**Kick-off: brushless servo motor for labelling machines**

Our customer builds labelling machines and sells them through dealers. Dealers need a motor they can keep on the shelf and fit to either generation of machine, under one stock number. We expect 2,000 a year.

**Performance**
- 2.3 N m continuously and 6.9 N m peak, for starts and reversals.
- 4,000 rpm both ways, on an amplifier that gives at most 230 V.
- A belt pulls sideways on the shaft with 15 kg, 20 mm in front of the older machines' mounting face.

**Fit**
- Older machines have a 50.8 mm pilot, newer ones the NEMA 34 pilot of 73.03 mm. Both have four M5 screws on a 69.6 mm square, driven from the motor's side with hand keys.
- Shaft end: 12.7 mm diameter with a 3.18 mm keyway, ending 31.75 mm in front of the older face. At least 22 mm must stand out from the newer face.
- No more than 230 mm behind either face. Motors stand side by side at 95 mm pitch, with their plugs in.
- The machine's cables end in MIL-DTL-5015 shell 20 plugs: four contacts for power and earth, fourteen for feedback.
- The amplifier reads a one-speed resolver (4 V, 5 kHz, ratio 0.5) and a PTC thermistor.

**Conditions**
- Bolted to a metal frame in air up to 40 °C; the motor's frame no hotter than 90 °C at continuous load.
- Stored down to -20 °C, sometimes for years, on open shelves.
- IP65 with the plugs mated.
- Under 4 kg complete, since the fitter holds it with one hand.

**Cost and shop**
- Factory cost: 260 dollars.
- We are a small motor works. Our largest press is 45 t, and we have one coil winder per shift.

---

**What the numbers ask for**

At 4,000 rpm (419 rad/s), 2.3 N m is 960 W at the shaft. The belt's 15 kg is 147 N. It acts outside the front bearing, so that bearing carries more than the belt pull. The heat has to leave a closed motor without a fan, which makes continuous torque harder than peak torque.

**Direct drive, and how long a stack**

A smaller motor behind a 3:1 reducer would have to turn at 12,000 rpm, and would add backlash and another seal. The rotor therefore sits on the output shaft.

The rotor is 38 mm across and the stack 60 mm long. Continuous torque needs a gap shear of 2.3 / (2π × 0.019² × 0.06) = 17 kPa, reasonable for a closed motor. A 40 mm stack would need 25 kPa, half as much current again in wire that already carries 3 A / 0.312 mm² = 9.6 A/mm². An 80 mm stack would just fit the length limit, but adds about 0.6 kg and brings the motor to about 4.5 kg.

**Nine coils that don't cross**

An overlapping winding would tie up our only winder. Nine separate coils, one on each tooth, don't cross. Each has 66 turns of 0.63 mm wire, and three in series make a phase.

The rotor has six poles. With four, each pole would carry half as much flux again, and the 3.9 mm yoke would have to grow to 5.9 mm. That takes 2 mm from slots about 8.6 mm deep.

I estimate 0.77 N m per ampere, so continuous torque takes 2.3 / 0.77 = 3 A. Peak takes 9 A, or about 9.7 A with some saturation. The matching voltage is 47 V per 1,000 rpm, or 188 V at full speed and about 205 V under continuous load.

Six poles at 4,000 rpm give 200 Hz, so plain sheet would run hot. M400-50A, 0.5 mm thick, makes the stack from 120 sheets. Sheet of 0.35 mm would save a few watts, but needs 171 sheets and dearer steel; the cost aim decides against it. A stroke cuts about 700 mm of edge: 700 × 0.5 × 370 MPa = 130 kN, or 13 t of the press's 45 t.

**Keeping the magnets on**

Eighteen NdFeB magnets are bonded to the flats of a hexagon steel core, which gives each pole a seat without milling. At full speed a 6.4 g magnet pulls with 0.0064 × 0.0168 × 419² = 19 N on 267 mm² of bond, under 0.1 MPa. A 0.3 mm stainless sleeve guards against chips and leaves a 0.5 mm air gap. An aluminium ring at each end takes the balancing cuts.

**A frame in three lengths**

A cast middle, drawn along its fins, would need draft. At 0.6° over 81 mm, a groove loses 1.7 mm of width, and the narrowest groove is only 2 mm wide. The middle is therefore a sawn 6063 extrusion, bored to 70 mm.

The ends carry bearings, seals and the connector box, which suits castings. Gravity dies in A356 fit 2,000 a year better than milling from solid. The rear cover has a 2 mm wall and cored holes, so it is pressure die cast and needs no machining. Cast iron ends and middle would add about 2 kg.

Four M4 tie rods close the frame. Peak torque at the joints, about 38 mm from the axis, needs 6.9 / 0.038 / 0.15 = 1,210 N of clamping, or 300 N a rod.

The warm housing is shrunk over the stack with 0.1 mm of interference. At 90 °C aluminium outgrows steel by 11e-6 × 70 × 70 = 0.05 mm, so half the grip remains. A set screw in a notch keeps the stack from turning if that grip slips.

**One motor, two mounting faces**

Two front castings would mean two dies and two stock numbers. Instead the bell has the 50.8 mm pilot, and a loose plate fits over it with the 73.03 mm one. The plate is 6.6 mm thick, which leaves 25.1 mm of shaft in front of it. It is steel, 0.28 kg, from a laser-cut blank. Aluminium would save 0.18 kg, but its pilot would bruise more easily. The plate is zinc-plated, because a damp shelf would mark bare steel. The 8 µm coat would take 0.016 mm of the 0.04 mm of play on the bell's pilot, so the bore is machined that much larger, and the plate's own pilot that much smaller.

Hollow flutes along the corners give the M5 heads and a key room behind the flange.

**Bearings and shaft**

The front bearing has to pass over the 12.7 mm shaft end and a 14 mm seal land, so it is a 6202 with a 15 mm bore. It is held both ways. The rear 6201 slides in its bore against a 60 N wave spring, because the aluminium frame outgrows the shaft by 11e-6 × 133.5 × 70 = 0.1 mm.

With 133.5 mm between bearings and the belt 34.5 mm ahead of the front one, the rear carries 147 × 34.5 / 133.5 = 38 N and the front 185 N. With the spring's thrust, the front one's equivalent load is 0.56 × 185 + 2.2 × 60 = 236 N. At a rating of 7.8 kN, fatigue life is (7,800 / 236)³ million turns, about 150,000 hours. Grease will set the real life.

The C45 shaft sees 147 × 28 / 287 mm³ = 14 MPa of bending at the circlip groove. At the keyway, peak torque gives about 27 MPa on the 10.9 mm circle left beside it. Even fourfold at the notches, 56 and 108 MPa stay below C45's fatigue strengths, about 250 MPa in bending and 150 MPa in torsion.

**Where the plugs go**

Receptacles on the side would make the motor 107 mm wide, over the 95 mm pitch. In line, both over the box behind the bearing wall, they would lengthen it by 40 mm, to 249 mm. Side by side on the roof, 40 mm apart, they fit the motor's own width.

The winding's leads pass the bearing wall in grommets. They and the resolver's leads have slack, so a receptacle lifts out far enough to be soldered; the short earth lead is screwed down afterwards. A ring-shaped board behind the coils links them and forms the star point. It has 70 µm copper to carry the peak current, on high-Tg laminate because it sits in the hottest air.

**Keeping water out**

The shaft seal's lip faces outward. Both bearings hold their own grease, so the seal only has to stop water. O-rings sit on both spigots, sponge under the cover and NBR under the receptacles. Dust caps close the receptacles on the shelf, and two cable ties hold the plate to the motor.

**Building and opening it**

1. Stack, line and wind the stator, solder the board, varnish, and shrink on the housing.
2. Clamp the front bearing in the bell, press the rotor through it, and fit circlip and seal.
3. Lower the stator over the rotor on a guide, because the magnets pull hard.
4. Press on the rear bearing, thread the leads through the rear housing and tighten the tie rods.
5. Turn the resolver's stator to its zero and clamp it. Solder the leads, then close the box.

The resolver can be reached by taking off the cover. A rear bearing change also means unsoldering leads, so that is workshop service. One clamp ring serves bearing and resolver, and one insulator serves both ends of the stack.

**Check against the brief**

- Both faces, one stock number: met.
- Shaft end: met, 31.75 mm and 25.1 mm. The full 12.7 mm diameter stops 4.5 mm before the older face, where the seal land begins.
- Length: met, 202 mm and 209 mm of 230 mm. Width: met, 83.6 mm of 95 mm; the plugs' 37 mm nuts, 40 mm apart, span 77 mm.
- Mass: to be tested. The pieces add up to about 3.9 kg complete, above the 3.5 kg first estimated and close to the limit.
- Side load: met by the sums above.
- Continuous and peak torque, 4,000 rpm on 230 V: to be tested. The voltage margin is about 11%. Peak torque can't be reached at top speed, since the copper adds √3 × 9.7 A × 2.67 Ω = 45 V to 188 V, even before inductance. The customer must say up to what speed he needs it; full speed takes fewer turns and more current.
- Frame at 90 °C: to be tested. Copper loses 9 × 8 = 72 W and iron about 20 W. Some 0.09 m² of surface sheds 0.09 × 12 × 50 = 54 W, so 38 W must pass into the machine. The steel plate costs about 1 K through its thickness, and its extra joint some more. In a row, 11.4 mm of air between hot motors cuts what the sides shed. A row's heat, with seal and bearing friction, has to be worked out, and the customer asked what his frame takes.
- Storage at -20 °C: to be tested. The plate has its zinc against a damp shelf. The shaft's end is bare, so it has to leave the works under a rust-preventing wax that the fitter wipes off; the build order lacks that step yet. The shelf life of grease and rubber isn't shown, and their makers have to give it.
- IP65: not met yet, and the cover is to be tested. The cover screws stand near the edge, and the gasket narrows to 1.4 mm inside the upper two. The receptacles are the environment-resisting MS3102R. The MS3102A has the same contacts and costs less, but is a general-duty class, not a sealed one. The MS3102R may reach deeper into the box than the model shows. From the solder cups down to the clamp ring 9.7 mm are free, but the leads turn there, so its maker's drawing has to be checked. The customer has to confirm that his plugs are sealed as well.
- Plugs, resolver and thermistor: met, by shell 20 receptacles with four and fourteen contacts, a one-speed resolver (4 V, 5 kHz, ratio 0.5) and a PTC.
- Screws from the motor's side: met. The connector box stands behind the upper two, so their key comes in from the open corner.
- Press: met, 13 t of 45 t. Winder: not shown. The coils don't overlap, but 18,000 a year are 72 a shift over 250 shifts, under 7 minutes each, so a coil has to be timed.
- 260 dollars: not costed yet, and must be before release. The gravity castings, extrusion, 0.5 mm sheet and shared parts serve it.

Three weak spots remain. The bell's screw ribs are heavy places in the casting, so the first one must be cut open. Nothing but its screws locates the cover. Liners and insulators have no lead-in and need careful hands.

design.py (build123d, millimetres) builds the pieces and their assembly, and ends with product, the parts list, where each made piece names the folder of its shop programs. Its other words: bodies: what moves as one, the first standing still; joins: how the copies of a body hold; joints: a tree, each at 0 in the pose drawn; flexible: thin and springy; cables: drawn only; order: each copy with the way it comes from, and how far; show: about six seconds of the product at work; stands: false if it is held, hung or bolted down; mounted: what a wall, door or bench holds; in_place: wound, tied or threaded where it sits; yearly: how many are made in a year; spec: the ratings, loads, sizes and flows of such a product; drives: what moves each axis; tools: tool points with their payload; tolerances: datums, sizes and fits that matter, by piece. Part 1 of 2:

FILE: design.py
"""Pieces that lie on the shaft's axis are built along their own z, which points from the flange to the cover; their y points up.
Turned outlines are lists of (diameter, z)."""
import functools
import math

from build123d import *


# Frame
AXIS_HEIGHT = 41.8
BELL_L, HOUSING_L, REAR_L = 39.5, 81, 72
REAR_X = BELL_L + HOUSING_L
END_X = REAR_X + REAR_L
DRAFT, CORE_DRAFT = 0.6, 2
STOCK = 1.5  # on cast faces that are machined
FLUTE_R, EDGE_R, CAST_R = 10, 0.8, 1.5
LEAD_IN = 0.5

# Front bell; its holes are those of NEMA 34
FLANGE_W, FLANGE_T, FLANGE_R = 83.2, 8.4, 2
MOUNT_PITCH, MOUNT_D = 69.6, 5.6
BELL_FLUTE = (26.8, 26.2)
PILOT_D, PILOT_H = 50.8, 2.5
CAVITY_D = 64
POCKET_R, POCKET_W, POCKET_SPAN, POCKET_FLOOR = 25.5, 8, 72, 7

# Front plate; its pilot is that of NEMA 34
PLATE_W, PLATE_T, PLATE_CORNER = 82.6, 6.6, 3.2
ZINC_T = 0.008  # the plate is drawn as machined, before its coat
PLATE_PILOT_D, PLATE_PILOT_H = 73.03 - 2 * ZINC_T, 2
PLATE_BORE = PILOT_D + 2 * ZINC_T

# Stator housing
HOUSING_W, HOUSING_FLUTE = 82, 25.8
GROOVES = [(0.9, 2.9), (4.7, 7.3), (9.1, 12.5), (14.3, 19.6)]
GROOVE_ROOT_R, FIN_R = 38.6, 0.6
FRONT_REGISTER, STATOR_D = 69, 70
SPIGOT_L, PLAY = 4, 0.04
CORD, GLAND_W, GLAND_DEPTH, GLAND_AT = 1, 1.4, 0.8, 1.2  # O-rings on the spigots
GLAND_MIDDLE = GLAND_AT + GLAND_W / 2
TIE_R, TIE_ANGLE, TIE_L, TIE_SINK, TIE_TAP = 39, 53.5, 128, 6.5, 10
M4, M4_CLEAR, M4_SINK_D = 4, 4.5, 12
LOCK_ANGLE, LOCK_L, LOCK_REACH = 315, 6, 1.5  # set screw in a notch of the stack

# Rear housing
NECK_L, BOX_AT, BOX_TOP = 20.5, 23, 51.5
NECK_FLUTE, STEP_FLUTE, END_FLUTE = (26.2, 26.6), 28.2, 29.8
WALL, ROOF = 3.5, 5
RIB_W, RIB_H = 18, 5  # keeps the inner receptacle screws' holes blind
BULKHEAD = (21.5, 27)
HUB_D, BOSS_R = 45, 5
COVER_SCREWS = [(side * 36.5, y) for y in (45.5, -24.5) for side in (-1, 1)]
SCREW_L, COVER_TAP, CLAMP_TAP = 8, 6.2, 9
LEAD_HOLE_D, LEAD_HOLE_R, POWER_ANGLE, SIGNAL_ANGLE = 6, 27.5, 126, 54
EARTH_AT, EARTH_X = (-32.4, 11), 170

# Rear cover
COVER_GAP, COVER_T, DOME_H, DOME_R, DOME_DRAFT = 1, 2, 6.8, 5, 6
GASKET_T, GASKET_INSET, FOOT_D = 1.5, 0.2, 6.6  # four feet stop the cover with its gasket squeezed by a third
DOME = [(20, 43.5), (26, 34.5), (36.5, 30), (36.5, -17), (29.5, -19.5), (26, -29), (13, -36)]

# Receptacles: MIL-DTL-5015 MS3102, shell 20, thread 1 1/4-18 UNEF, on #4-40 screws
SOCKET_X, SOCKET_Y = 168.3, 20
SOCKET_W, SOCKET_T, SOCKET_R, SOCKET_PITCH, SOCKET_HOLE = 38.1, 3, 4.4, 29.36, 3.2
BARREL_D, BARREL_H, BARREL_PITCH = 31.75, 19.3, 1.41
SOCKET_BACK_D, SOCKET_BACK_H, CUP_H, PORT_D, PORT_DEPTH = 28, 7, 6, 29, 13
SEAT_W, SEAT_T, SEAT_FITTED = 39.4, 1.5, 1.2  # 0.35 N m on each screw squeezes the gasket by a fifth
UNC4, UNC4_PITCH, UNC4_L, UNC4_TAP = 2.84, 0.635, 9.5, 6.5
POWER_PINS = [(-4.5, 4.5), (4.5, 4.5), (-4.5, -4.5), (4.5, -4.5)]  # U, V, W, earth
SIGNAL_PINS = [(x, y) for x, row in ((7.5, (-5, 0, 5)), (2.5, (-7.5, -2.5, 2.5, 7.5)), (-2.5, (-7.5, -2.5, 2.5, 7.5)), (-7.5, (-5, 0, 5))) for y in row]
CAP_D, CAP_RIM_D, CAP_H, CAP_T = 34.4, 38, 14.5, 1.3

# Bearings, seal and resolver: bore, outside, width
FRONT_BEARING, FRONT_BEARING_X = (15, 35, 11), 9  # 6202
REAR_BEARING, REAR_BEARING_X = (12, 32, 10), 143  # 6201
SEAL = (14, 26, 7)  # DIN 3760
RESOLVER, RESOLVER_X = (9.52, 37, 16), 160  # size 15
SHOULDER_D, THROAT_D = 30, 24
SPRING_ROOM = 2
CLAMP_D, CLAMP_BORE, CLAMP_T, CLAMP_R, CLAMP_ANGLE, CLAMP_NIP = 60, 31, 3, 24, 90, 0.3
FRONT_CLAMP_X, REAR_CLAMP_X = FRONT_BEARING_X + FRONT_BEARING[2], RESOLVER_X + RESOLVER[2]

# Stator: 9 slots, 66 turns of 0.63 wire a tooth, three coils a phase in series, in star
SLOTS, SHEETS, SHEET_T, FIRST_TOOTH = 9, 120, 0.5, 75
STACK_L = SHEETS * SHEET_T
STACK_X = BELL_L + (HOUSING_L - STACK_L) / 2
SHRINK, STATOR_BORE, NOTCH_W, NOTCH_DEPTH = 0.1, 39, 4.3, 2
TOOTH_W, SHOE_AT, YOKE_AT, SLOT_MOUTH, SLOT_R = 6.5, 20.7, 29.3, 2.4, 0.9
LINER_T, LINER_MOUTH = 0.5, 3
CUFF, CUFF_D = 2, 67  # the liners run on into the end insulators
NOSE_W, NOSE_H, NOSE_R, FENCE_H = TOOTH_W + 2 * LINER_T, 3.7, 1.5, 7.5
WIRE_D, ROWS, LAYERS = 0.63, 11, 6
COIL_AT = (SHOE_AT + YOKE_AT) / 2
RIM_D, RIM_T, RIM_H, TAB_W, TAB_ANGLES = 63.4, 1.5, 9.5, 4, (20, 140, 220)
BOARD_T, BOARD_BORE, BOARD_NOTCH_R = 1.6, 33, 30
PAD_R, PAD_ANGLE, LEAD_PAD_ANGLE, SENSOR_ANGLE, SENSOR_HOLE = 28, 12, -4, -20, 3
BOARD_X = STACK_X + STACK_L + RIM_H

# Rotor: 6 poles in 3 rows; shaft end and keyway to ANSI B17.1
SHAFT_D, SHAFT_L, SHAFT_ANGLE = 12.7, 31.75, 137
KEYWAY_W, KEYWAY_DEPTH, KEYWAY_L = 3.18, 1.8, 23
COLLAR_D, CORE_BORE, TAIL_D, NUT_D, TAIL_END = 20, 17, 16.5, 8, 189
BEARING_FIT, PRESS_FIT, GLUE = 0.01, 0.03, 0.1
CLIP_GROOVE_D, CLIP_T = 14.3, 1  # DIN 471
KEY_W, KEY_L, KEY_DEPTH = 5, 25, 3  # DIN 6885 A
POLES, MAGNET_ROWS, CORE_AF, MAGNET_W = 6, 3, 30, 13.5  # this width cogs least
SLEEVE_D, SLEEVE_T, RING_T = 38, 0.3, 4
MAGNET_D = SLEEVE_D - 2 * SLEEVE_T - 2 * GLUE
KEY_X = STACK_X + STACK_L / 2

# Label and cable ties
LABEL_X, LABEL_Y, LABEL_SIZE = 132.3, 3.5, (13, 38)
STRAP_W, STRAP_T = 2.5, 1


def slope(degrees):
    return math.tan(math.radians(degrees))


def polar(radius, degrees):
    return radius * math.cos(math.radians(degrees)), radius * math.sin(math.radians(degrees))


def mirrored(half):
    """A closed outline from its half at +x."""
    return half + [(-x, y) for x, y in half[::-1]]


MOUNT_HOLES = [polar(MOUNT_PITCH / math.sqrt(2), 45 + 90 * k) for k in range(4)]
TIE_HOLES = [polar(TIE_R, TIE_ANGLE + 90 * k) for k in range(4)]
CLAMP_HOLES = [polar(CLAMP_R, CLAMP_ANGLE + 120 * k) for k in range(3)]
SOCKET_HOLES = [polar(SOCKET_PITCH / math.sqrt(2), 45 + 90 * k) for k in range(4)]


def turned(outline):
    """The half section of a turned shape."""
    with BuildSketch(Plane.XZ) as section:
        with BuildLine():
            Polyline(*[(d / 2, z) for d, z in outline], close=True)
        make_face()
    return section.sketch


def to_axis(outline):
    return turned([(0, outline[0][1]), *outline, (0, outline[-1][1])])


def edges_at(builder, z):
    return builder.edges().filter_by_position(Axis.Z, z - 0.01, z + 0.01)


def circles_at(builder, *places):
    """The whole circle nearest to each (diameter, z)."""
    return [min((e for e in edges_at(builder, z) if e.is_closed), key=lambda e: abs(e.length - math.pi * d)) for d, z in places]


def flute(start, end, corner, round_end):
    """One corner's hollow, from (distance off the middle, z) to another; the end at z = round_end is rounded."""
    with BuildPart() as hollow:
        for inset, z in (start, end):
            with BuildSketch(Plane.XY.offset(z).rotated((0, 0, 90 * corner))):
                with Locations((inset, inset)):
                    RectangleRounded(4 * FLUTE_R, 4 * FLUTE_R, FLUTE_R, align=Align.MIN)
        loft(ruled=True)
        fillet(edges_at(hollow, round_end), EDGE_R)
    return hollow.part


def spigot_outline(register, face, way):
    """A spigot from its end back to the face that it stands on; way is the side of the face."""
    d, end = register - PLAY, face + way * SPIGOT_L
    return [(d - 2 * LEAD_IN, end), (d, end - way * LEAD_IN), (d, face)]


def round_spigot(register, face, way):
    """All that is turned away round a spigot, with its O-ring groove."""
    tip, flank, root = spigot_outline(register, face, way)
    near, far, floor = face + way * GLAND_AT, face + way * (GLAND_AT + GLAND_W), register - 2 * GLAND_DEPTH
    clear, beyond = 2 * FLANGE_W, tip[1] + way * 2 * STOCK
    return to_axis([tip, flank, (root[0], far), (floor, far), (floor, near), (root[0], near), root, (clear, face), (clear, beyond)])


# ---------------------------------------------------------------- frame

PLATE_PILOT = [(PLATE_PILOT_D - 2 * LEAD_IN, -PLATE_PILOT_H), (PLATE_PILOT_D, LEAD_IN - PLATE_PILOT_H), (PLATE_PILOT_D, 0)]
PLATE_HOLE = [(PLATE_BORE + 2 * LEAD_IN, -PLATE_PILOT_H), (PLATE_BORE, LEAD_IN - PLATE_PILOT_H), (PLATE_BORE, PLATE_T - LEAD_IN), (PLATE_BORE + 2 * LEAD_IN, PLATE_T)]


def plate_outline():
    with BuildSketch() as outline:
        Rectangle(PLATE_W, PLATE_W)
        chamfer(outline.vertices(), PLATE_CORNER)
    return outline.sketch


def make_front_plate():
    with BuildPart() as plate:
        extrude(plate_outline(), PLATE_T)
        revolve(to_axis(PLATE_PILOT), Axis.Z)
        revolve(to_axis(PLATE_HOLE), Axis.Z, mode=Mode.SUBTRACT)
        with Locations(*MOUNT_HOLES):
            Hole(MOUNT_D / 2)
    return plate.part


BELL_HUB = FRONT_CLAMP_X - CLAMP_NIP
BELL_PILOT = [(PILOT_D - PLAY - 2 * LEAD_IN, -PILOT_H), (PILOT_D - PLAY, LEAD_IN - PILOT_H), (PILOT_D - PLAY, 0)]
BELL_BORE = [(CAVITY_D, BELL_L + SPIGOT_L), (CAVITY_D, BELL_HUB), (FRONT_BEARING[1] + 2 * LEAD_IN, BELL_HUB), (FRONT_BEARING[1], BELL_HUB - LEAD_IN),
             (FRONT_BEARING[1], FRONT_BEARING_X), (SHOULDER_D, FRONT_BEARING_X), (SHOULDER_D, FRONT_BEARING_X - 1), (THROAT_D, FRONT_BEARING_X - 1)]
SEAL_BORE = [(SEAL[1] + 2 * LEAD_IN, -PILOT_H), (SEAL[1], 2 * LEAD_IN - PILOT_H), (SEAL[1], SEAL[2] - PILOT_H), (THROAT_D, SEAL[2] - PILOT_H)]


@functools.cache
def front_bell_casting():
    back, top, hub = BELL_L + STOCK, BELL_L + SPIGOT_L + STOCK, FRONT_CLAMP_X + STOCK
    with BuildPart() as casting:
        with BuildSketch(Plane.XY.offset(-STOCK)):
            RectangleRounded(FLANGE_W, FLANGE_W, FLANGE_R)
        extrude(amount=back + STOCK, taper=DRAFT)
        for corner in range(4):
            add(flute((BELL_FLUTE[0], FLANGE_T), (BELL_FLUTE[1], top), corner, FLANGE_T), mode=Mode.SUBTRACT)
        fillet([e for e in casting.edges() if e.bounding_box().size.Z > 20 and max(abs(e.center().X), abs(e.center().Y)) > HOUSING_W / 2], EDGE_R * 0.75)
        # Spigot and pilot
        with BuildSketch(Plane.XY.offset(back)):
            Circle(FRONT_REGISTER / 2 + STOCK)
        extrude(amount=SPIGOT_L, taper=CORE_DRAFT)
        with BuildSketch(Plane.XY.offset(-STOCK)):
            Circle(PILOT_D / 2 + STOCK)
        extrude(amount=-PILOT_H, taper=CORE_DRAFT)
        # Room for the end turns, bearing seat, and pockets that leave three ribs
        with BuildSketch(Plane.XY.offset(top)):
            Circle(CAVITY_D / 2 - 1)
        extrude(amount=hub - top, taper=CORE_DRAFT, mode=Mode.SUBTRACT)
        with BuildSketch(Plane.XY.offset(hub)):
            Circle(FRONT_BEARING[1] / 2 - STOCK)
        extrude(amount=-FRONT_BEARING[2], taper=2 * CORE_DRAFT, mode=Mode.SUBTRACT)
        for k in range(3):
            for z in (hub, POCKET_FLOOR):
                with BuildSketch(Plane.XY.offset(z)):
                    with BuildLine(mode=Mode.PRIVATE):
                        arc = CenterArc((0, 0), POCKET_R, CLAMP_ANGLE + 60 + 120 * k - POCKET_SPAN / 2, POCKET_SPAN)
                    SlotArc(arc, POCKET_W - 2 * (hub - z) * slope(2 * CORE_DRAFT))
            loft(ruled=True, mode=Mode.SUBTRACT)
        fillet(edges_at(casting, POCKET_FLOOR) + edges_at(casting, hub - FRONT_BEARING[2]), CAST_R)
        fillet(circles_at(casting, (FRONT_REGISTER, back), (PILOT_D, -STOCK)), CAST_R)
    return casting.part


def make_front_bell():
    with BuildPart() as bell:
        add(front_bell_casting())
        revolve(round_spigot(FRONT_REGISTER, BELL_L, 1), Axis.Z, mode=Mode.SUBTRACT)
        revolve(to_axis([*BELL_PILOT, (2 * FLANGE_W, 0), (2 * FLANGE_W, -PILOT_H - 2 * STOCK)]), Axis.Z, mode=Mode.SUBTRACT)
        revolve(to_axis(BELL_BORE + SEAL_BORE[::-1]), Axis.Z, mode=Mode.SUBTRACT)
        with Locations(*MOUNT_HOLES):
            Hole(MOUNT_D / 2)
        with Locations(*[Location(at, (180, 0, 0)) for at in TIE_HOLES]):
            CounterBoreHole(M4_CLEAR / 2, M4_SINK_D / 2, TIE_SINK)
        with Locations(*[(*at, BELL_HUB) for at in CLAMP_HOLES]):
            Hole(M4 / 2, CLAMP_TAP)
    return bell.part


HOUSING_STEP = STACK_X - BELL_L
HOUSING_BORE = [(STATOR_D + LEAD_IN, HOUSING_L), (STATOR_D, HOUSING_L - 0.7), (STATOR_D, HOUSING_STEP), (FRONT_REGISTER, HOUSING_STEP), (FRONT_REGISTER, 0.7), (FRONT_REGISTER + LEAD_IN, 0)]


@functools.cache
def housing_section():
    """The extrusion: four flutes, seven fins a side, and a way for each tie rod."""
    with BuildSketch() as section:
        Rectangle(HOUSING_W, HOUSING_W)
        with PolarLocations(0, 4), Locations((HOUSING_FLUTE, HOUSING_FLUTE)):
            RectangleRounded(4 * FLUTE_R, 4 * FLUTE_R, FLUTE_R, align=Align.MIN, mode=Mode.SUBTRACT)
        for near, far in GROOVES:
            middle = (near + far) / 2
            root = math.sqrt(GROOVE_ROOT_R ** 2 - middle ** 2)
            with PolarLocations(0, 4), Locations((root, middle), (root, -middle)):
                RectangleRounded(FLUTE_R, far - near, 0.4 * (far - near), align=(Align.MIN, Align.CENTER), mode=Mode.SUBTRACT)
        fillet([v for v in section.vertices() if max(abs(v.X), abs(v.Y)) > HOUSING_W / 2 - 0.01], FIN_R)
        Circle(FRONT_REGISTER / 2 - 1, mode=Mode.SUBTRACT)
        with Locations(*TIE_HOLES):
            Circle(M4_CLEAR / 2 + 0.1, mode=Mode.SUBTRACT)
    return section.sketch


def make_stator_housing():
    with BuildPart() as housing:
        extrude(housing_section(), HOUSING_L)
        revolve(to_axis(HOUSING_BORE), Axis.Z, mode=Mode.SUBTRACT)
        with Locations(Plane((*polar(HOUSING_W, LOCK_ANGLE), KEY_X - BELL_L), z_dir=polar(1, LOCK_ANGLE))):
            Hole(M4 / 2, HOUSING_W)
    return housing.part


REAR_HUB = REAR_CLAMP_X - CLAMP_NIP - REAR_X
EARTH_SEAT = EARTH_X - REAR_X
SPRING_SEAT = REAR_BEARING_X + REAR_BEARING[2] + SPRING_ROOM - REAR_X
RESOLVER_SEAT = RESOLVER_X - REAR_X
REAR_BORE = [(CAVITY_D, -SPIGOT_L), (CAVITY_D, BULKHEAD[0]), (REAR_BEARING[1] + 2 * LEAD_IN, BULKHEAD[0]), (REAR_BEARING[1], BULKHEAD[0] + LEAD_IN),
             (REAR_BEARING[1], SPRING_SEAT), (THROAT_D, SPRING_SEAT)]
RESOLVER_BORE = [(RESOLVER[1] + 2 * LEAD_IN, REAR_HUB), (RESOLVER[1], REAR_HUB - LEAD_IN), (RESOLVER[1], RESOLVER_SEAT), (THROAT_D, RESOLVER_SEAT)]


def cover_outline():
    """The back of the connector box."""
    with BuildSketch() as outline:
        with Locations((0, -AXIS_HEIGHT)):
            Rectangle(2 * AXIS_HEIGHT, AXIS_HEIGHT + BOX_TOP, align=(Align.CENTER, Align.MIN))
        with PolarLocations(0, 2, 180, 180), Locations((END_FLUTE, END_FLUTE)):
            RectangleRounded(4 * FLUTE_R, 4 * FLUTE_R, FLUTE_R, align=Align.MIN, mode=Mode.SUBTRACT)
        fillet([v for v in outline.vertices() if max(abs(v.X), -v.Y) > AXIS_HEIGHT - 0.01], CAST_R)
    return outline.sketch


def box_mouth():
    """The opening of the connector box, round the four screw bosses and the roof's rib."""
    side, roof, flute_wall = AXIS_HEIGHT - WALL, BOX_TOP - ROOF, STEP_FLUTE - WALL
    (x, upper), (_, lower) = COVER_SCREWS[1], COVER_SCREWS[3]
    with BuildSketch() as mouth:
        Polygon(*mirrored([(flute_wall, -side), (flute_wall, lower - BOSS_R), (x - BOSS_R, lower + BOSS_R), (side, lower + 2 * BOSS_R),
                           (side, upper - 1.6 * BOSS_R), (x - 1.6 * BOSS_R, roof), (RIB_W / 2 + RIB_H, roof), (RIB_W / 2, roof - RIB_H)]), align=None)
        fillet(mouth.vertices(), BOSS_R)
    return mouth.sketch


@functools.cache
def box_room():
    """The hollow of the connector box, round the resolver hub and the earth boss."""
    back, floor = REAR_L + STOCK, BULKHEAD[1]
    with BuildPart() as room:
        with BuildSketch(Plane.XY.offset(back)):
            add(box_mouth())
        extrude(amount=floor - back, taper=CORE_DRAFT * 0.75)
        with BuildSketch(Plane.XY.offset(floor)) as hub:
            Circle(HUB_D / 2 + 1)
            with Locations(*CLAMP_HOLES):
                Circle(BOSS_R + 0.5)
            fillet([v for v in hub.vertices() if any(abs(math.dist((v.X, v.Y), at) - BOSS_R - 0.5) < 0.01 for at in CLAMP_HOLES) and abs(math.hypot(v.X, v.Y) - HUB_D / 2 - 1) < 0.01], 2 * CAST_R)
        extrude(amount=REAR_HUB + STOCK - floor, taper=CORE_DRAFT, mode=Mode.SUBTRACT)
        with BuildSketch(Plane.XY.offset(floor)):
            with Locations(EARTH_AT):
                Rectangle(8 * BOSS_R, 2 * BOSS_R + 1)
        extrude(amount=EARTH_SEAT + LEAD_IN - floor, taper=CORE_DRAFT, mode=Mode.SUBTRACT)
        with BuildSketch(Plane.XY.offset(REAR_HUB + STOCK)):
            Circle(RESOLVER[1] / 2 - STOCK)
        extrude(amount=RESOLVER_SEAT - REAR_HUB, taper=2 * CORE_DRAFT)
        fillet(edges_at(room, floor) + edges_at(room, RESOLVER_SEAT + STOCK), CAST_R)
    return room.part


@functools.cache
def rear_housing_casting():
    front, back = -STOCK, REAR_L + STOCK
    narrow = AXIS_HEIGHT - (REAR_L - front) * slope(DRAFT)
    with BuildPart() as casting:
        for z in (front, back):
            half = narrow + (z - front) * slope(DRAFT)
            with BuildSketch(Plane.XY.offset(z)):
                with Locations((0, -half)):
                    Rectangle(2 * half, 2 * half + BOX_TOP + STOCK - AXIS_HEIGHT, align=(Align.CENTER, Align.MIN))
        loft(ruled=True)
        # The neck, lower than the connector box
        with BuildSketch(Plane.YZ) as above_neck:
            Polygon((narrow, front), (2 * BOX_TOP, front), (2 * BOX_TOP, BOX_AT), (narrow + (BOX_AT - front) * slope(DRAFT), BOX_AT), align=None)
            fillet(above_neck.vertices().group_by(Axis.Y)[-1].sort_by(Axis.X)[0], 2)
        extrude(amount=FLANGE_W, both=True, mode=Mode.SUBTRACT)
        for corner in range(4):
            end = (STEP_FLUTE, BOX_AT) if corner < 2 else (END_FLUTE, back + STOCK)
            add(flute((NECK_FLUTE[0], front - 1), (NECK_FLUTE[1], NECK_L), corner, NECK_L), mode=Mode.SUBTRACT)
            add(flute((STEP_FLUTE - 0.2, NECK_L - 2), end, corner, end[1]), mode=Mode.SUBTRACT)
        fillet([e for e in casting.edges() if e.bounding_box().size.Z > 15 and e.center().Y < AXIS_HEIGHT and max(abs(e.center().X), abs(e.center().Y)) > HOUSING_W / 2], EDGE_R * 0.75)
        with BuildSketch(Plane.XY.offset(front)):
            Circle(STATOR_D / 2 + STOCK)
        extrude(amount=-SPIGOT_L, taper=CORE_DRAFT)
        # Room for the end turns and the board, and the bearing seat
        with BuildSketch(Plane.XY.offset(front - SPIGOT_L)):
            Circle(CAVITY_D / 2 - 1)
        extrude(amount=SPIGOT_L + BULKHEAD[0], taper=CORE_DRAFT, mode=Mode.SUBTRACT)
        with BuildSketch(Plane.XY.offset(BULKHEAD[0] - STOCK)):
            Circle(REAR_BEARING[1] / 2 - STOCK)
        extrude(amount=SPRING_SEAT - BULKHEAD[0], taper=2 * CORE_DRAFT, mode=Mode.SUBTRACT)
        fillet(circles_at(casting, (STATOR_D, front), (CAVITY_D, BULKHEAD[0] - STOCK), (REAR_BEARING[1], SPRING_SEAT - STOCK)), CAST_R)
        add(box_room(), mode=Mode.SUBTRACT)
    return casting.part


def make_rear_housing():
    roof = Plane((0, BOX_TOP, SOCKET_X - REAR_X), x_dir=(1, 0, 0), z_dir=(0, 1, 0))
    with BuildPart() as housing:
        add(rear_housing_casting())
        split(bisect_by=Plane.XY.offset(REAR_L), keep=Keep.BOTTOM)
        split(bisect_by=roof, keep=Keep.BOTTOM)
        fillet(housing.faces().sort_by(Axis.Y)[-1].edges().sort_by(Axis.Z)[:-1], CAST_R)
        revolve(round_spigot(STATOR_D, 0, -1), Axis.Z, mode=Mode.SUBTRACT)
        revolve(to_axis([*REAR_BORE, *RESOLVER_BORE[::-1], (CLAMP_D, REAR_HUB), (CLAMP_D, REAR_L)]), Axis.Z, mode=Mode.SUBTRACT)
        with Locations(*[Location(at, (180, 0, 0)) for at in TIE_HOLES]):
            Hole(M4 / 2, TIE_TAP)
        with Locations(*[(*polar(LEAD_HOLE_R, angle), BULKHEAD[1]) for angle in (POWER_ANGLE, SIGNAL_ANGLE)]):
            Hole(LEAD_HOLE_D / 2, BULKHEAD[1])
        with Locations((*EARTH_AT, EARTH_SEAT)):
            Cylinder(BOSS_R, STOCK, align=(Align.CENTER, Align.CENTER, Align.MIN), mode=Mode.SUBTRACT)
        with Locations((*EARTH_AT, EARTH_SEAT), *[(*at, REAR_HUB) for at in CLAMP_HOLES]):
            Hole(M4 / 2, CLAMP_TAP)
        with Locations(*[(*at, REAR_L) for at in COVER_SCREWS]):
            Hole(M4 / 2, COVER_TAP)
        with Locations(roof), GridLocations(2 * SOCKET_Y, 0, 2, 1):
            Hole(PORT_D / 2, PORT_DEPTH)
            with Locations(*SOCKET_HOLES):
                Hole(UNC4 / 2, UNC4_TAP)
    return housing.part


def dome(inset):
    """The raised middle of the cover: outside, or inside with inset = the wall."""
    with BuildPart() as raised:
        for rise in (0, DOME_H):
            with BuildSketch(Plane.XY.offset(COVER_T - inset + rise)) as level:
                Polygon(*mirrored(DOME[::-1]), align=None)
                if inset or rise:
                    offset(amount=-inset - rise * slope(DOME_DRAFT), kind=Kind.INTERSECTION)
                fillet(level.vertices(), DOME_R)
        loft(ruled=True)
        fillet(raised.edges().group_by(Axis.Z)[-1], COVER_T + 1 - inset)
    return raised.part


def make_rear_cover():
    with BuildPart() as cover:
        extrude(cover_outline(), COVER_T, taper=DOME_DRAFT / 2)
        add(dome(0))
        fillet(cover.faces().filter_by(Plane.XY).sort_by(Axis.Z)[1].inner_wires()[0].edges(), EDGE_R)
        add(dome(COVER_T), mode=Mode.SUBTRACT)
        with Locations(*COVER_SCREWS):
            Cone(FOOT_D / 2 - 0.05, FOOT_D / 2, COVER_GAP, align=(Align.CENTER, Align.CENTER, Align.MAX))
            Cone(M4_CLEAR / 2 + 0.05, M4_CLEAR / 2, COVER_GAP, align=(Align.CENTER, Align.CENTER, Align.MAX), mode=Mode.SUBTRACT)
            Cone(M4_CLEAR / 2, M4_CLEAR / 2 + 0.2, COVER_T, align=(Align.CENTER, Align.CENTER, Align.MIN), mode=Mode.SUBTRACT)
    return cover.part


def make_cover_gasket():
    with BuildPart() as gasket:
        with BuildSketch():
            add(cover_outline())
            offset(amount=-GASKET_INSET)
        extrude(amount=GASKET_T)
        extrude(box_mouth(), GASKET_T, mode=Mode.SUBTRACT)
        with Locations(*COVER_SCREWS):
            Hole(FOOT_D / 2)
    return gasket.part


def make_receptacle_gasket():
    with BuildPart() as gasket:
        with BuildSketch():
            RectangleRounded(SEAT_W, SEAT_W, (SEAT_W - SOCKET_PITCH) / 2)
        extrude(amount=SEAT_T)
        Hole(PORT_D / 2)
        with Locations(*SOCKET_HOLES):
            Hole(SOCKET_HOLE / 2)
    return gasket.part


def make_clamp_ring():
    """Bears on the front bearing's outer ring, or on the resolver's stator, and stays clear of the hub; 0.6 N m a screw."""
    with BuildPart() as ring:
        with BuildSketch():
            Circle(CLAMP_D / 2)
        extrude(amount=CLAMP_T)
        Hole(CLAMP_BORE / 2)
        with Locations(*CLAMP_HOLES):
            Hole(M4_CLEAR / 2)
    return ring.part


# ---------------------------------------------------------------- stator

def slot_outline():
    """A slot between two teeth, about +x."""
    half = 180 / SLOTS
    shoe, yoke = (Vector(u, -TOOTH_W / 2).rotate(Axis.Z, half) for u in (SHOE_AT, YOKE_AT))
    stretch = 1 / math.cos(math.radians(half))
    with BuildSketch() as slot:
        Polygon((SHOE_AT * stretch, 0), (shoe.X, -shoe.Y), (yoke.X, -yoke.Y), (YOKE_AT * stretch, 0), (yoke.X, yoke.Y), (shoe.X, shoe.Y), align=None)
        fillet(slot.vertices(), SLOT_R)
    return slot.sketch


def slotted_ring(bore, outside):
    slot = slot_outline()
    with BuildSketch() as ring:
        Circle(outside / 2)
        Circle(bore / 2, mode=Mode.SUBTRACT)
        with PolarLocations(0, SLOTS, 180 / SLOTS):
            add(slot, mode=Mode.SUBTRACT)
            Rectangle(COIL_AT, SLOT_MOUTH, align=(Align.MIN, Align.CENTER), mode=Mode.SUBTRACT)
    return ring.sketch


def notch_outline():
    """Behind a tooth: lines up the sheets in the stack, and takes the set screw."""
    with BuildSketch() as notch:
        with PolarLocations(STATOR_D / 2, 1, LOCK_ANGLE - FIRST_TOOTH):
            RectangleRounded(2 * NOTCH_DEPTH, NOTCH_W, 0.4)
    return notch.sketch


def make_stator_lamination():
    with BuildPart() as sheet:
        extrude(slotted_ring(STATOR_BORE, STATOR_D + SHRINK), SHEET_T)
        extrude(notch_outline(), SHEET_T, mode=Mode.SUBTRACT)
    return sheet.part


def make_slot_liner():
    with BuildPart() as liner:
        with BuildSketch():
            add(slot_outline())
            offset(amount=-LINER_T, mode=Mode.SUBTRACT)
            Rectangle(2 * COIL_AT, LINER_MOUTH, mode=Mode.SUBTRACT)
        extrude(amount=STACK_L + 2 * CUFF)
    return liner.part


def make_end_insulator():
    """A slotted plate that sits on the liners' ends, a round nose and a fence for each coil, and a rim that carries the board."""
    outside, inside, lean = RIM_D, RIM_D - 2 * RIM_T, 2 * (RIM_H + BOARD_T) * slope(1)
    with BuildPart() as tooth:
        with BuildSketch(Plane.YZ.offset(SHOE_AT)) as nose:
            with Locations((0, CUFF)):
                Rectangle(NOSE_W, NOSE_H - CUFF, align=(Align.CENTER, Align.MIN))
            fillet(nose.vertices().group_by(Axis.Y)[-1], NOSE_R)
        extrude(amount=inside / 2 + 0.3 - SHOE_AT)
        with BuildSketch(Plane.XY.offset(CUFF)):
            with Locations((SHOE_AT - 0.3, 0)):
                RectangleRounded(1.3, TOOTH_W + 4, 0.4)
        extrude(amount=FENCE_H - CUFF, taper=1)
    with BuildPart() as insulator:
        extrude(slotted_ring(STATOR_BORE + 0.3, CUFF_D), CUFF)
        revolve(turned([(inside, CUFF), (outside, CUFF), (outside - lean, RIM_H + BOARD_T), (inside + lean, RIM_H + BOARD_T)]), Axis.Z)
        with BuildSketch(Plane.XY.offset(RIM_H)):
            Circle(RIM_D)
            with Locations(*[Location(polar(RIM_D / 2, angle), angle) for angle in TAB_ANGLES]):
                Rectangle(4 * RIM_T, TAB_W, mode=Mode.SUBTRACT)
        extrude(amount=BOARD_T, mode=Mode.SUBTRACT)
        with PolarLocations(0, SLOTS):
            add(tooth.part)
    return insulator.part


def make_coil():
    """The 66 turns round one tooth as one bundle."""
    with BuildPart() as coil:
        with BuildSketch(Plane.YZ):
            RectangleRounded(NOSE_W, STACK_L + 2 * NOSE_H, NOSE_R)
            offset(amount=LAYERS * WIRE_D)
        extrude(amount=ROWS * WIRE_D / 2, both=True)
        fillet([e for face in coil.faces().filter_by(Plane.YZ) for e in face.edges()], WIRE_D)
        with BuildSketch(Plane.YZ):
            RectangleRounded(NOSE_W, STACK_L + 2 * NOSE_H, NOSE_R)
        extrude(amount=ROWS * WIRE_D, both=True, mode=Mode.SUBTRACT)
    return coil.part


def make_connection_board():
    with BuildPart() as board:
        with BuildSketch():
            Circle(RIM_D / 2)
            with Locations(*[Location(polar(BOARD_NOTCH_R, angle), angle) for angle in TAB_ANGLES]):
                RectangleRounded(TAB_W, TAB_W + 0.3, 0.5, align=(Align.MIN, Align.CENTER), mode=Mode.SUBTRACT)
        extrude(amount=BOARD_T)
        Hole(BOARD_BORE / 2)
        with Locations(polar(PAD_R, SENSOR_ANGLE)):
            Hole(SENSOR_HOLE / 2)
    return board.part


# ---------------------------------------------------------------- rotor

# Seats of the front bearing, the core, the rear bearing and the resolver
SHAFT_SEATS = (FRONT_BEARING[0] + BEARING_FIT, CORE_BORE + PRESS_FIT, REAR_BEARING[0] + BEARING_FIT, RESOLVER[0] - PLAY / 2)


def shaft_outline():
    """Front half up to the collar, and rear half from the tail to the collar."""
    front_seat, core_seat, rear_seat, resolver_seat = SHAFT_SEATS
    neck = REAR_BEARING[0] - 0.4
    seal_from, seat_from = -PILOT_H - 2, SEAL[2] - PILOT_H + LEAD_IN
    core_to, bearing_to, thread_from = STACK_X + STACK_L + RING_T + 1, REAR_BEARING_X + REAR_BEARING[2], REAR_CLAMP_X - 2
    front = [(SHAFT_D - 2 * LEAD_IN, -SHAFT_L), (SHAFT_D, LEAD_IN - SHAFT_L), (SHAFT_D, seal_from), (SEAL[0], seal_from + 1.5), (SEAL[0], seat_from),
             (front_seat, seat_from + 1), (front_seat, FRONT_CLAMP_X), (COLLAR_D, FRONT_CLAMP_X)]
    rear = [(NUT_D - 2, TAIL_END), (NUT_D, TAIL_END - 1), (NUT_D, thread_from), (resolver_seat, thread_from - 1), (resolver_seat, RESOLVER_X), (neck, RESOLVER_X),
            (neck, bearing_to + 1), (rear_seat, bearing_to), (rear_seat, REAR_BEARING_X), (TAIL_D, REAR_BEARING_X), (TAIL_D, core_to + 1), (core_seat, core_to),
            (core_seat, STACK_X - RING_T), (COLLAR_D, STACK_X - RING_T)]
    return front, rear


# Grooves for the circlip and for the thread's run-out: floor diameter, from, to
CLIP_GROOVE = (CLIP_GROOVE_D, FRONT_BEARING_X - CLIP_T - 0.05, FRONT_BEARING_X + 0.05)
THREAD_RELIEF = (NUT_D - 1.8, REAR_CLAMP_X - 2, REAR_CLAMP_X + LEAD_IN)
CENTRE_D = 3  # 60 degree centres
CENTRE_DEPTH = CENTRE_D / 2 / slope(30)


def make_shaft():
    front, rear = shaft_outline()
    with BuildPart() as shaft:
        revolve(turned([(0, CENTRE_DEPTH - SHAFT_L), (CENTRE_D, -SHAFT_L), *front, *rear[::-1], (CENTRE_D, TAIL_END), (0, TAIL_END - CENTRE_DEPTH)]), Axis.Z)
        for floor, start, end in (CLIP_GROOVE, THREAD_RELIEF):
            revolve(turned([(floor, start), (COLLAR_D, start), (COLLAR_D, end), (floor, end)]), Axis.Z, mode=Mode.SUBTRACT)
        with BuildSketch(Plane.YZ.offset(SHAFT_D / 2 - KEYWAY_DEPTH)):
            with Locations((0, -SHAFT_L)):
                SlotOverall(2 * KEYWAY_L, KEYWAY_W, rotation=90)
        with BuildSketch(Plane.YZ.offset(CORE_BORE / 2 - KEY_DEPTH)):
            with Locations((0, KEY_X)):
                SlotOverall(KEY_L, KEY_W, rotation=90)
        extrude(amount=KEY_W, mode=Mode.SUBTRACT)
    return shaft.part


def bore_outline(d, length):
    return [(d + 2 * LEAD_IN, length), (d, length - LEAD_IN), (d, LEAD_IN), (d + 2 * LEAD_IN, 0)]


CORE_KEYWAY_TO = CORE_BORE / 2 + KEY_W - KEY_DEPTH + 0.3


def make_rotor_core():
    """Hexagon bar: one flat for each pole."""
    with BuildPart() as core:
        with BuildSketch():
            RegularPolygon(CORE_AF / 2, POLES, major_radius=False)
        extrude(amount=STACK_L)
        revolve(to_axis(bore_outline(CORE_BORE, STACK_L)), Axis.Z, mode=Mode.SUBTRACT)
        Box(CORE_KEYWAY_TO, KEY_W, STACK_L, align=(Align.MIN, Align.CENTER, Align.MIN), mode=Mode.SUBTRACT)
    return core.part


def make_balance_ring():
    with BuildPart() as ring:
        revolve(turned([(MAGNET_D, 0), (MAGNET_D, RING_T), *bore_outline(CORE_BORE, RING_T)]), Axis.Z)
    return ring.part


def make_rotor_sleeve():
    return tube(SLEEVE_D - 2 * SLEEVE_T, SLEEVE_D, STACK_L + 2 * RING_T)


# ---------------------------------------------------------------- bought parts

def tube(bore, outside, length):
    with BuildPart() as ring:
        with BuildSketch():
            Circle(outside / 2)
            Circle(bore / 2, mode=Mode.SUBTRACT)
        extrude(amount=length)
    return ring.part


def make_magnet():
    with BuildPart() as magnet:
        with BuildSketch():
            Circle(MAGNET_D / 2)
            with Locations((CORE_AF / 2, 0)):
                Rectangle(MAGNET_W, MAGNET_W, align=(Align.MIN, Align.CENTER), mode=Mode.INTERSECT)
        extrude(amount=STACK_L / MAGNET_ROWS / 2 - 0.1, both=True)
    return magnet.part


def make_rotor_key():
    with BuildPart() as key:
        with BuildSketch(Plane.YZ):
            SlotOverall(KEY_L, KEY_W, rotation=90)
        extrude(amount=KEY_W)
    return key.part


def race_d(size):
    return size[0] + 0.32 * (size[1] - size[0])


def ball_track(d, width):
    """The raceway in which the balls hold the two rings together."""
    return [(d, width / 2 - 2), (d - 1.4, width / 2 - 1.6), (d - 1.4, width / 2 + 1.6), (d, width / 2 + 2)]


def broken(d, way, width):
    """A ring's seat with both edges broken; way is the side on which its metal lies."""
    return [(d + 0.6 * way, width), (d, width - 0.3), (d, 0.3), (d + 0.6 * way, 0)]


def make_inner_ring(size):
    bore, _, width = size
    with BuildPart() as ring:
        revolve(turned([*broken(bore, 1, width), (race_d(size), 0), *ball_track(race_d(size), width), (race_d(size), width)]), Axis.Z)
    return ring.part


def make_outer_ring(size):
    """With its balls and two seals."""
    _, outside, width = size
    inside, land = race_d(size) + 0.1, outside - 5
    with BuildPart() as ring:
        revolve(turned([*broken(outside, -1, width), (land, 0), (land, 0.3), (inside, 0.3), *ball_track(inside, width),
                        (inside, width - 0.3), (land, width - 0.3), (land, width)]), Axis.Z)
    return ring.part


def make_shaft_seal():
    """As sold: 0.25 over its bore, the lip 0.6 under its shaft."""
    bore, outside, width = SEAL
    rim, lip = outside + 0.25, bore - 0.6
    with BuildPart() as seal:
        revolve(turned([(bore + 1, 0), (rim, 0), (rim, width - 0.6), (outside - 0.6, width), (outside - 3, width), (outside - 3, 1.6),
                        (bore + 4, 1.6), (bore + 4, width - 1), (bore + 1.4, width - 1), (lip, width - 1.8), (lip, width - 2.2), (bore + 1, width - 4)]), Axis.Z)
    return seal.part


def make_circlip():
    with BuildPart() as clip:
        with BuildSketch():
            with Locations((-0.5, 0)):
                Circle(CLIP_GROOVE_D / 2 + 1.7)
            with Locations((CLIP_GROOVE_D / 2 + 1.4, 0)), GridLocations(0, 4.6, 1, 2):
                Circle(1.8)
                Circle(0.85, mode=Mode.SUBTRACT)
            Circle(CLIP_GROOVE_D / 2, mode=Mode.SUBTRACT)
            Rectangle(CLIP_GROOVE_D, 1.2, align=(Align.MIN, Align.CENTER), mode=Mode.SUBTRACT)
        extrude(amount=CLIP_T)
    return clip.part


def make_wave_spring():
    """Three waves; of their 1.1 of preload, 0.2 is drawn into the bearing that they press."""
    strip = 0.4
    rise = (SPRING_ROOM + 0.2 - strip) / 2
    rims = [Edge.make_spline([Vector(*polar(r, a), rise * (1 + math.cos(math.radians(3 * a)))) for a in range(0, 360, 15)], periodic=True) for r in (13.2, 15.7)]
    with BuildPart() as spring:
        extrude(Face.make_surface_from_curves(*rims), strip, dir=(0, 0, 1))
    return spring.part


def make_o_ring(register):
    """As sold; its groove squeezes it by a fifth."""
    with BuildPart() as ring:
        Torus((register - CORD) / 2, CORD / 2)
    return ring.part


def make_grommet():
    """A flange before the bulkhead, and a bead that springs out behind it."""
    bore, flange, bead, grip = 4.4, 8.5, LEAD_HOLE_D + 0.8, BULKHEAD[1] - BULKHEAD[0]
    with BuildPart() as grommet:
        revolve(turned([(bore, -1.2), (flange, -1.2), (flange, 0), (LEAD_HOLE_D, 0), (LEAD_HOLE_D, grip), (bead, grip), (bore + 1, grip + 1.5), (bore, grip + 1.5)]), Axis.Z)
    return grommet.part


def make_resolver_stator():
    with BuildPart() as stator:
        revolve(turned([*broken(RESOLVER[1] - PLAY / 2, -1, RESOLVER[2]), (21, 0), (21, RESOLVER[2])]), Axis.Z)
    return stator.part


def make_resolver_rotor():
    with BuildPart() as rotor:
        revolve(turned([*broken(RESOLVER[0], 1, RESOLVER[2]), (20.4, 0), (20.4, RESOLVER[2])]), Axis.Z)
    return rotor.part


WASHER = (8.4, 16, 1.6)
TOOTH_WASHER = (4.3, 8, 0.5)  # pressed flat, without its teeth


def make_lock_nut(d, across_flats, hex_h, height):
    corner, bevel = across_flats / math.cos(math.pi / 6) + 0.1, 0.1 * d
    with BuildPart() as nut:
        with BuildSketch():
            RegularPolygon(across_flats / 2, 6, major_radius=False)
        extrude(amount=height)
        revolve(turned([(d, 0), (across_flats, 0), (corner, bevel), (corner, hex_h - bevel), (across_flats, hex_h), (0.94 * across_flats, hex_h),
                        (0.8 * across_flats, height), (d, height)]), Axis.Z, mode=Mode.INTERSECT)
    return nut.part


def shank(d, length):
    return [(0.76 * d, -length), (d, 0.12 * d - length), (d, 0)]


def make_tie_rod():
    with BuildPart() as rod:
        Cylinder(M4 / 2, TIE_L, align=(Align.CENTER, Align.CENTER, Align.MAX))
        chamfer(rod.edges().filter_by(GeomType.CIRCLE), 0.12 * M4)
    return rod.part


def make_button_screw():
    with BuildPart() as screw:
        revolve(to_axis(shank(M4, SCREW_L)), Axis.Z)
        with BuildSketch(Plane.XZ):
            with BuildLine():
                Polyline((1.55, 2.2), (0, 2.2), (0, 0), (3.8, 0), (3.8, 0.35))
                RadiusArc((3.8, 0.35), (1.55, 2.2), -4)
            make_face()
        revolve(axis=Axis.Z)
        with BuildSketch(Plane.XY.offset(2.2)):
            RegularPolygon(1.25, 6, major_radius=False)
        extrude(amount=-1.3, mode=Mode.SUBTRACT)
    return screw.part


def make_set_screw():
    with BuildPart() as screw:
        revolve(to_axis(shank(M4, LOCK_L)), Axis.Z)
        with BuildSketch():
            RegularPolygon(1, 6, major_radius=False)
        extrude(amount=-2.3, mode=Mode.SUBTRACT)
    return screw.part


def make_receptacle_screw():
    head_d, head_h = 4.65, 2.7
    with BuildPart() as screw:
        revolve(to_axis([*shank(UNC4, UNC4_L), (head_d, 0), (head_d, head_h)]), Axis.Z)
        fillet(screw.edges().sort_by(Axis.Z)[-1], 0.9)
        with BuildSketch(Plane.XZ, Plane.YZ):
            Polygon(*mirrored([(0.4, 1.1), (1.6, head_h)]), align=None)
        extrude(amount=0.3, both=True, mode=Mode.SUBTRACT)
    return screw.part


LUG_T, LUG_L, LUG_X = 0.8, 13, EARTH_X + TOOTH_WASHER[2]


def make_earth_lug():
    with BuildPart() as lug:
        with BuildSketch():
            Circle(4)
            Rectangle(3.4, 4.6, align=(Align.CENTER, Align.MIN))
        extrude(amount=LUG_T)
        with BuildSketch(Plane.XZ.offset(-LUG_L)):
            with Locations((0, 2.3)):
                Circle(1.7)
        extrude(amount=LUG_L - 4.1)
        Hole(2.15)
    return lug.part


SENSOR_L = 6


def make_thermistor():
    """Lies in the slot between two coils and touches both."""
    with BuildPart() as sensor:
        Cylinder(PAD_R * math.sin(math.pi / SLOTS) - NOSE_W / 2 - LAYERS * WIRE_D, 2 * SENSOR_L)
        fillet(sensor.edges().sort_by(Axis.Z)[0], 1.5)
    return sensor.part


def make_receptacle(pins, pin_d):
    """Shell, insert and pin contacts with their solder cups; the flange's underside is at z = 0."""
    top, root, insert = SOCKET_T + BARREL_H, BARREL_D - 1.4, SOCKET_T + 6
    crests = [SOCKET_T + 2.2 + BARREL_PITCH * k for k in range(12)]
    thread = [point for z in crests for point in ((root, z - 0.6), (BARREL_D, z - 0.15), (BARREL_D, z + 0.15), (root, z + 0.6))]
    with BuildPart() as socket:
        with BuildSketch():
            RectangleRounded(SOCKET_W, SOCKET_W, SOCKET_R)
        extrude(amount=SOCKET_T)
        with Locations(*SOCKET_HOLES):
            Hole(SOCKET_HOLE / 2)
        revolve(to_axis([(SOCKET_BACK_D, -SOCKET_BACK_H), (SOCKET_BACK_D, 1), (BARREL_D, 1), (BARREL_D, SOCKET_T + 1), *thread, (root, top), (27, top), (27, insert)]), Axis.Z)
        with Locations((13.2, 0, insert)):
            Box(2, 1.8, 12, align=(Align.CENTER, Align.CENTER, Align.MIN))  # polarising key
        with BuildSketch(Plane.XY.offset(-SOCKET_BACK_H - CUP_H)):
            with Locations(*pins):
                Circle(pin_d / 2 + 0.5)
        extrude(amount=CUP_H)
        with BuildSketch(Plane.XY.offset(insert)):
            with Locations(*pins):
                Circle(pin_d / 2)
        extrude(amount=10)
    return socket.part


def make_dust_cap():
    """As stretched over the thread's crests; the inside of its top is at z = 0."""
    grip, foot = BARREL_D - 0.08, CAP_T - CAP_H
    with BuildPart() as cap:
        revolve(to_axis([(grip, 0), (grip, foot + 1), (grip + 1, foot), (CAP_D, foot), (CAP_D, -2), (CAP_D + 0.6, -1.8), (CAP_D + 0.6, 0), (CAP_RIM_D, 0), (CAP_RIM_D, CAP_T)]), Axis.Z)
        fillet(cap.edges().filter_by(GeomType.CIRCLE).group_by(SortBy.RADIUS)[-1], 0.4)
        with Locations((0, 0, CAP_T)):
            Hole(0.5, 0.2)  # gate dimple
    return cap.part


def make_label():
    with BuildPart() as label:
        with BuildSketch():
            RectangleRounded(*LABEL_SIZE, 2.5)
        extrude(amount=0.1)
    return label.part

def make_cable_tie():
    """Through a mounting hole along z and back round the flange at +x, with its head before the plate."""
    inner, head = 2, -PLATE_T - 3.6
    with BuildPart() as tie:
        with BuildLine(Plane.XZ) as path:
            FilletPolyline((6, head), (inner, head), (inner, FLANGE_T), radius=2.4)
            turn = TangentArc((inner, FLANGE_T), (5.4, FLANGE_T + 2), tangent=(0, 1))
            TangentArc(turn @ 1, (7.2, head + 1.4), tangent=turn % 1)
        with BuildSketch(Plane(path.line @ 0, x_dir=(0, 1, 0), z_dir=path.line % 0)):
            Rectangle(STRAP_W, STRAP_T)
        sweep()
        with Locations(Location((6.4, 0, head), (0, 24, 0))):
            Box(4.4, 4.8, 4.8)
            with Locations((0, 0, -3.4)):
                Box(STRAP_T, STRAP_W, 2.6)
    return tie.part


# ---------------------------------------------------------------- assembly

def on_axis(x, angle=0, at=(0, 0), flip=False):
    """The place of a piece x behind the flange face, turned by angle about the shaft and set off by at."""
    return Location(Plane((x, 0, AXIS_HEIGHT), x_dir=(0, 1, 0), z_dir=(1, 0, 0))) * Rot(0, 0, angle) * Pos(*at) * Rot(180 * flip, 0, 0)


ROOF_Z = AXIS_HEIGHT + BOX_TOP
SOCKET_Z = ROOF_Z + SEAT_FITTED
TEETH = [FIRST_TOOTH + 360 / SLOTS * k for k in range(SLOTS)]
MAGNET_PLACES = [(STACK_X + STACK_L * (row + 0.5) / MAGNET_ROWS, SHAFT_ANGLE + 360 / POLES * (k + 0.5)) for row in range(MAGNET_ROWS) for k in range(POLES)]
SIDES = (-SOCKET_Y, SOCKET_Y)

if __name__ == "__main__":
    lamination, liner, insulator, coil = make_stator_lamination(), make_slot_liner(), make_end_insulator(), make_coil()
    magnet, balance_ring, clamp_ring = make_magnet(), make_balance_ring(), make_clamp_ring()
    tie_rod, tie_nut, button_screw, socket_screw = make_tie_rod(), make_lock_nut(M4, 7, 3.2, 5), make_button_screw(), make_receptacle_screw()
    seat, cap, tie, grommet = make_receptacle_gasket(), make_dust_cap(), make_cable_tie(), make_grommet()
    assembly = Compound(children=[
        on_axis(0) * make_front_bell(),  # Front bell-1
        on_axis(BELL_L) * make_stator_housing(),  # Stator housing-1
        on_axis(REAR_X) * make_rear_housing(),  # Rear housing-1
        on_axis(END_X) * make_cover_gasket(),  # Cover gasket-1
        on_axis(END_X + COVER_GAP) * make_rear_cover(),  # Rear cover-1
        on_axis(-PLATE_T) * make_front_plate(),  # Front plate-1
        *[on_axis(STACK_X + SHEET_T * k, FIRST_TOOTH) * lamination for k in range(SHEETS)],  # Stator lamination
        *[on_axis(STACK_X - CUFF, angle + 180 / SLOTS) * liner for angle in TEETH],  # Slot liner
        on_axis(STACK_X, FIRST_TOOTH, flip=True) * insulator,  # End insulator-1
        on_axis(STACK_X + STACK_L, FIRST_TOOTH) * insulator,  # End insulator-2
        *[on_axis(KEY_X, angle, (COIL_AT, 0)) * coil for angle in TEETH],  # Stator coil
        on_axis(STACK_X + STACK_L, FIRST_TOOTH + SENSOR_ANGLE, (PAD_R, 0)) * make_thermistor(),  # Thermistor-1
        on_axis(BOARD_X, FIRST_TOOTH) * make_connection_board(),  # Connection board-1
        on_axis(KEY_X, LOCK_ANGLE, (STATOR_D / 2 - LOCK_REACH + LOCK_L, 0)) * Rot(0, 90, 0) * make_set_screw(),  # Stator screw, thread lock-1
        *[on_axis(REAR_X + BULKHEAD[0], angle, (LEAD_HOLE_R, 0)) * grommet for angle in (POWER_ANGLE, SIGNAL_ANGLE)],  # Grommet
        on_axis(0, SHAFT_ANGLE) * make_shaft(),  # Shaft-1
        on_axis(KEY_X, SHAFT_ANGLE, (CORE_BORE / 2 - KEY_DEPTH, 0)) * make_rotor_key(),  # Rotor key-1
        on_axis(STACK_X, SHAFT_ANGLE) * make_rotor_core(),  # Rotor core-1
        *[on_axis(x, angle) * magnet for x, angle in MAGNET_PLACES[::2]],  # North magnet
        *[on_axis(x, angle) * magnet for x, angle in MAGNET_PLACES[1::2]],  # South magnet
        *[on_axis(x) * balance_ring for x in (STACK_X - RING_T, STACK_X + STACK_L)],  # Balance ring
        on_axis(STACK_X - RING_T) * make_rotor_sleeve(),  # Rotor sleeve-1
        on_axis(FRONT_BEARING_X) * make_inner_ring(FRONT_BEARING),  # Front bearing inner ring-1
        on_axis(FRONT_BEARING_X) * make_outer_ring(FRONT_BEARING),  # Front bearing outer ring-1
        on_axis(REAR_BEARING_X) * make_inner_ring(REAR_BEARING),  # Rear bearing inner ring-1
        on_axis(REAR_BEARING_X) * make_outer_ring(REAR_BEARING),  # Rear bearing outer ring-1
        on_axis(FRONT_BEARING_X - CLIP_T) * make_circlip(),  # Circlip-1
        on_axis(SEAL[2] - PILOT_H, flip=True) * make_shaft_seal(),  # Shaft seal-1
        on_axis(REAR_X + SPRING_SEAT, flip=True) * make_wave_spring(),  # Wave spring-1
        on_axis(BELL_L + GLAND_MIDDLE) * make_o_ring(FRONT_REGISTER),  # Front O-ring-1
        on_axis(REAR_X - GLAND_MIDDLE) * make_o_ring(STATOR_D),  # Rear O-ring-1
        *[on_axis(x) * clamp_ring for x in (FRONT_CLAMP_X, REAR_CLAMP_X)],  # Clamp ring
        *[on_axis(x + CLAMP_T, at=at) * button_screw for x in (FRONT_CLAMP_X, REAR_CLAMP_X) for at in CLAMP_HOLES],  # Clamp screw, thread lock
        *[on_axis(LEAD_IN, at=at, flip=True) * tie_rod for at in TIE_HOLES],  # Tie rod, thread lock
        *[on_axis(TIE_SINK, at=at, flip=True) * tie_nut for at in TIE_HOLES],  # Tie nut
        on_axis(RESOLVER_X) * make_resolver_stator(),  # Resolver stator-1
        on_axis(RESOLVER_X) * make_resolver_rotor(),  # Resolver rotor-1
        on_axis(REAR_CLAMP_X) * tube(*WASHER),  # Resolver washer-1
        on_axis(REAR_CLAMP_X + WASHER[2]) * make_lock_nut(NUT_D, 13, 6.8, 9.2),  # Lock nut-1
        on_axis(EARTH_X, at=EARTH_AT) * tube(*TOOTH_WASHER),  # Earth lock washer-1
        on_axis(LUG_X, at=EARTH_AT) * make_earth_lug(),  # Earth lug-1
        on_axis(LUG_X + LUG_T, at=EARTH_AT) * button_screw,  # Earth screw-1
        *[on_axis(END_X + COVER_GAP + COVER_T, at=at) * button_screw for at in COVER_SCREWS],  # Cover screw, thread lock
        *[Location((SOCKET_X, y, ROOF_Z)) * seat for y in SIDES],  # Receptacle gasket
        Location((SOCKET_X, -SOCKET_Y, SOCKET_Z)) * make_receptacle(POWER_PINS, 2.4),  # Power receptacle-1
        Location((SOCKET_X, SOCKET_Y, SOCKET_Z)) * make_receptacle(SIGNAL_PINS, 1.6),  # Feedback receptacle-1
        *[Location((SOCKET_X + u, y + v, SOCKET_Z + SOCKET_T)) * socket_screw for y in SIDES for u, v in SOCKET_HOLES],  # Receptacle screw, thread lock
        *[Location((SOCKET_X, y, SOCKET_Z + SOCKET_T + BARREL_H)) * cap for y in SIDES],  # Dust cap
        Location((LABEL_X, LABEL_Y, 2 * AXIS_HEIGHT - (END_X - LABEL_X) * slope(DRAFT)), (0, -DRAFT, 0)) * make_label(),  # Label-1
        on_axis(0, at=MOUNT_HOLES[1]) * Rot(0, 0, 180) * tie,  # Cable tie-1
        on_axis(0, at=MOUNT_HOLES[2]) * Rot(0, 0, 204) * tie,  # Cable tie-2
    ])


def spot(x, at):
    """A point x behind the flange face, set off from the shaft's axis."""
    return [x, at[0], AXIS_HEIGHT + at[1]]


def cup(side, pin):
    return [SOCKET_X + pin[0], side + pin[1], SOCKET_Z - SOCKET_BACK_H - CUP_H]


def lead(d, finish, *points):
    return {"d": d, "finish": finish, "through": [["frame", at, way] for at, way in points]}


def seat_h7(d, z):
    return {"at": [d / 2, 0, z], "size": "H7", "position": 0.05, "ra": 1.6}


def gland_h8(register, z):
    return {"at": [register / 2 - GLAND_DEPTH, 0, z], "size": "h8"}


def copies(name, count, first=1):
    return [f"{name}-{k}" for k in range(first, first + count)]


def put(names, way, travel):
    return {"put": names if isinstance(names, list) else [names], "from": way, "travel": travel}


BACK, FRONT, UP = [1, 0, 0], [-1, 0, 0], [0, 0, 1]
WALL_FROM, WALL_TO = (REAR_X + z for z in BULKHEAD)
BIGHT_X, BIGHT_AT, BIGHT_R = END_X - 8, 25.3, 6.8


def through_wall(angle, off):
    hole = polar(LEAD_HOLE_R, angle)
    return [(spot(x, (hole[0] + off[0], hole[1] + off[1])), BACK) for x in (WALL_FROM, WALL_TO)]


def bight(y):
    """Slack beside the resolver, with which a receptacle lifts out far enough to be soldered."""
    return [(spot(x, (y, BIGHT_AT + rise)), way) for x, rise, way in
            ((SOCKET_X, -BIGHT_R, BACK), (BIGHT_X, -BIGHT_R, BACK), (BIGHT_X + BIGHT_R, 0, UP), (BIGHT_X, BIGHT_R, FRONT))]


# Wiring inside the housings: PTFE leads, with a shrink sleeve over each solder cup
COIL_ENDS = [lead(WIRE_D, "copper", *[(spot(x, polar(PAD_R, tooth + side)), BACK) for x in (STACK_X + STACK_L + NOSE_H + 0.6, BOARD_X)])
             for tooth in TEETH for side in (-PAD_ANGLE, PAD_ANGLE)]
PHASE_LEADS = [lead(1.8, f"{colour} plastic", (spot(BOARD_X + BOARD_T, polar(PAD_R, tooth + LEAD_PAD_ANGLE)), BACK), *through_wall(POWER_ANGLE, polar(1.15, place)),
                    *bight(lane), (cup(-SOCKET_Y, pin), UP))
               for colour, tooth, place, lane, pin in zip(("red", "white", "black"), TEETH, (30, 270, 150), (-25.5, -27.4, -29.3), POWER_PINS)]
EARTH_LEAD = lead(1.8, "green plastic", (spot(LUG_X + 2.3, (EARTH_AT[0], EARTH_AT[1] + LUG_L)), UP), (cup(-SOCKET_Y, POWER_PINS[3]), UP))
SENSOR_LEADS = [lead(0.9, "yellow plastic", *[(spot(x, polar(PAD_R + off, FIRST_TOOTH + SENSOR_ANGLE)), BACK) for x in (STACK_X + STACK_L + SENSOR_L, BOARD_X + BOARD_T + 1)],
                     *through_wall(SIGNAL_ANGLE, (2 * off, 0)), *bight(27 + off), (cup(SOCKET_Y, pin), UP))
                for off, pin in zip((-0.55, 0.55), SIGNAL_PINS[12:])]
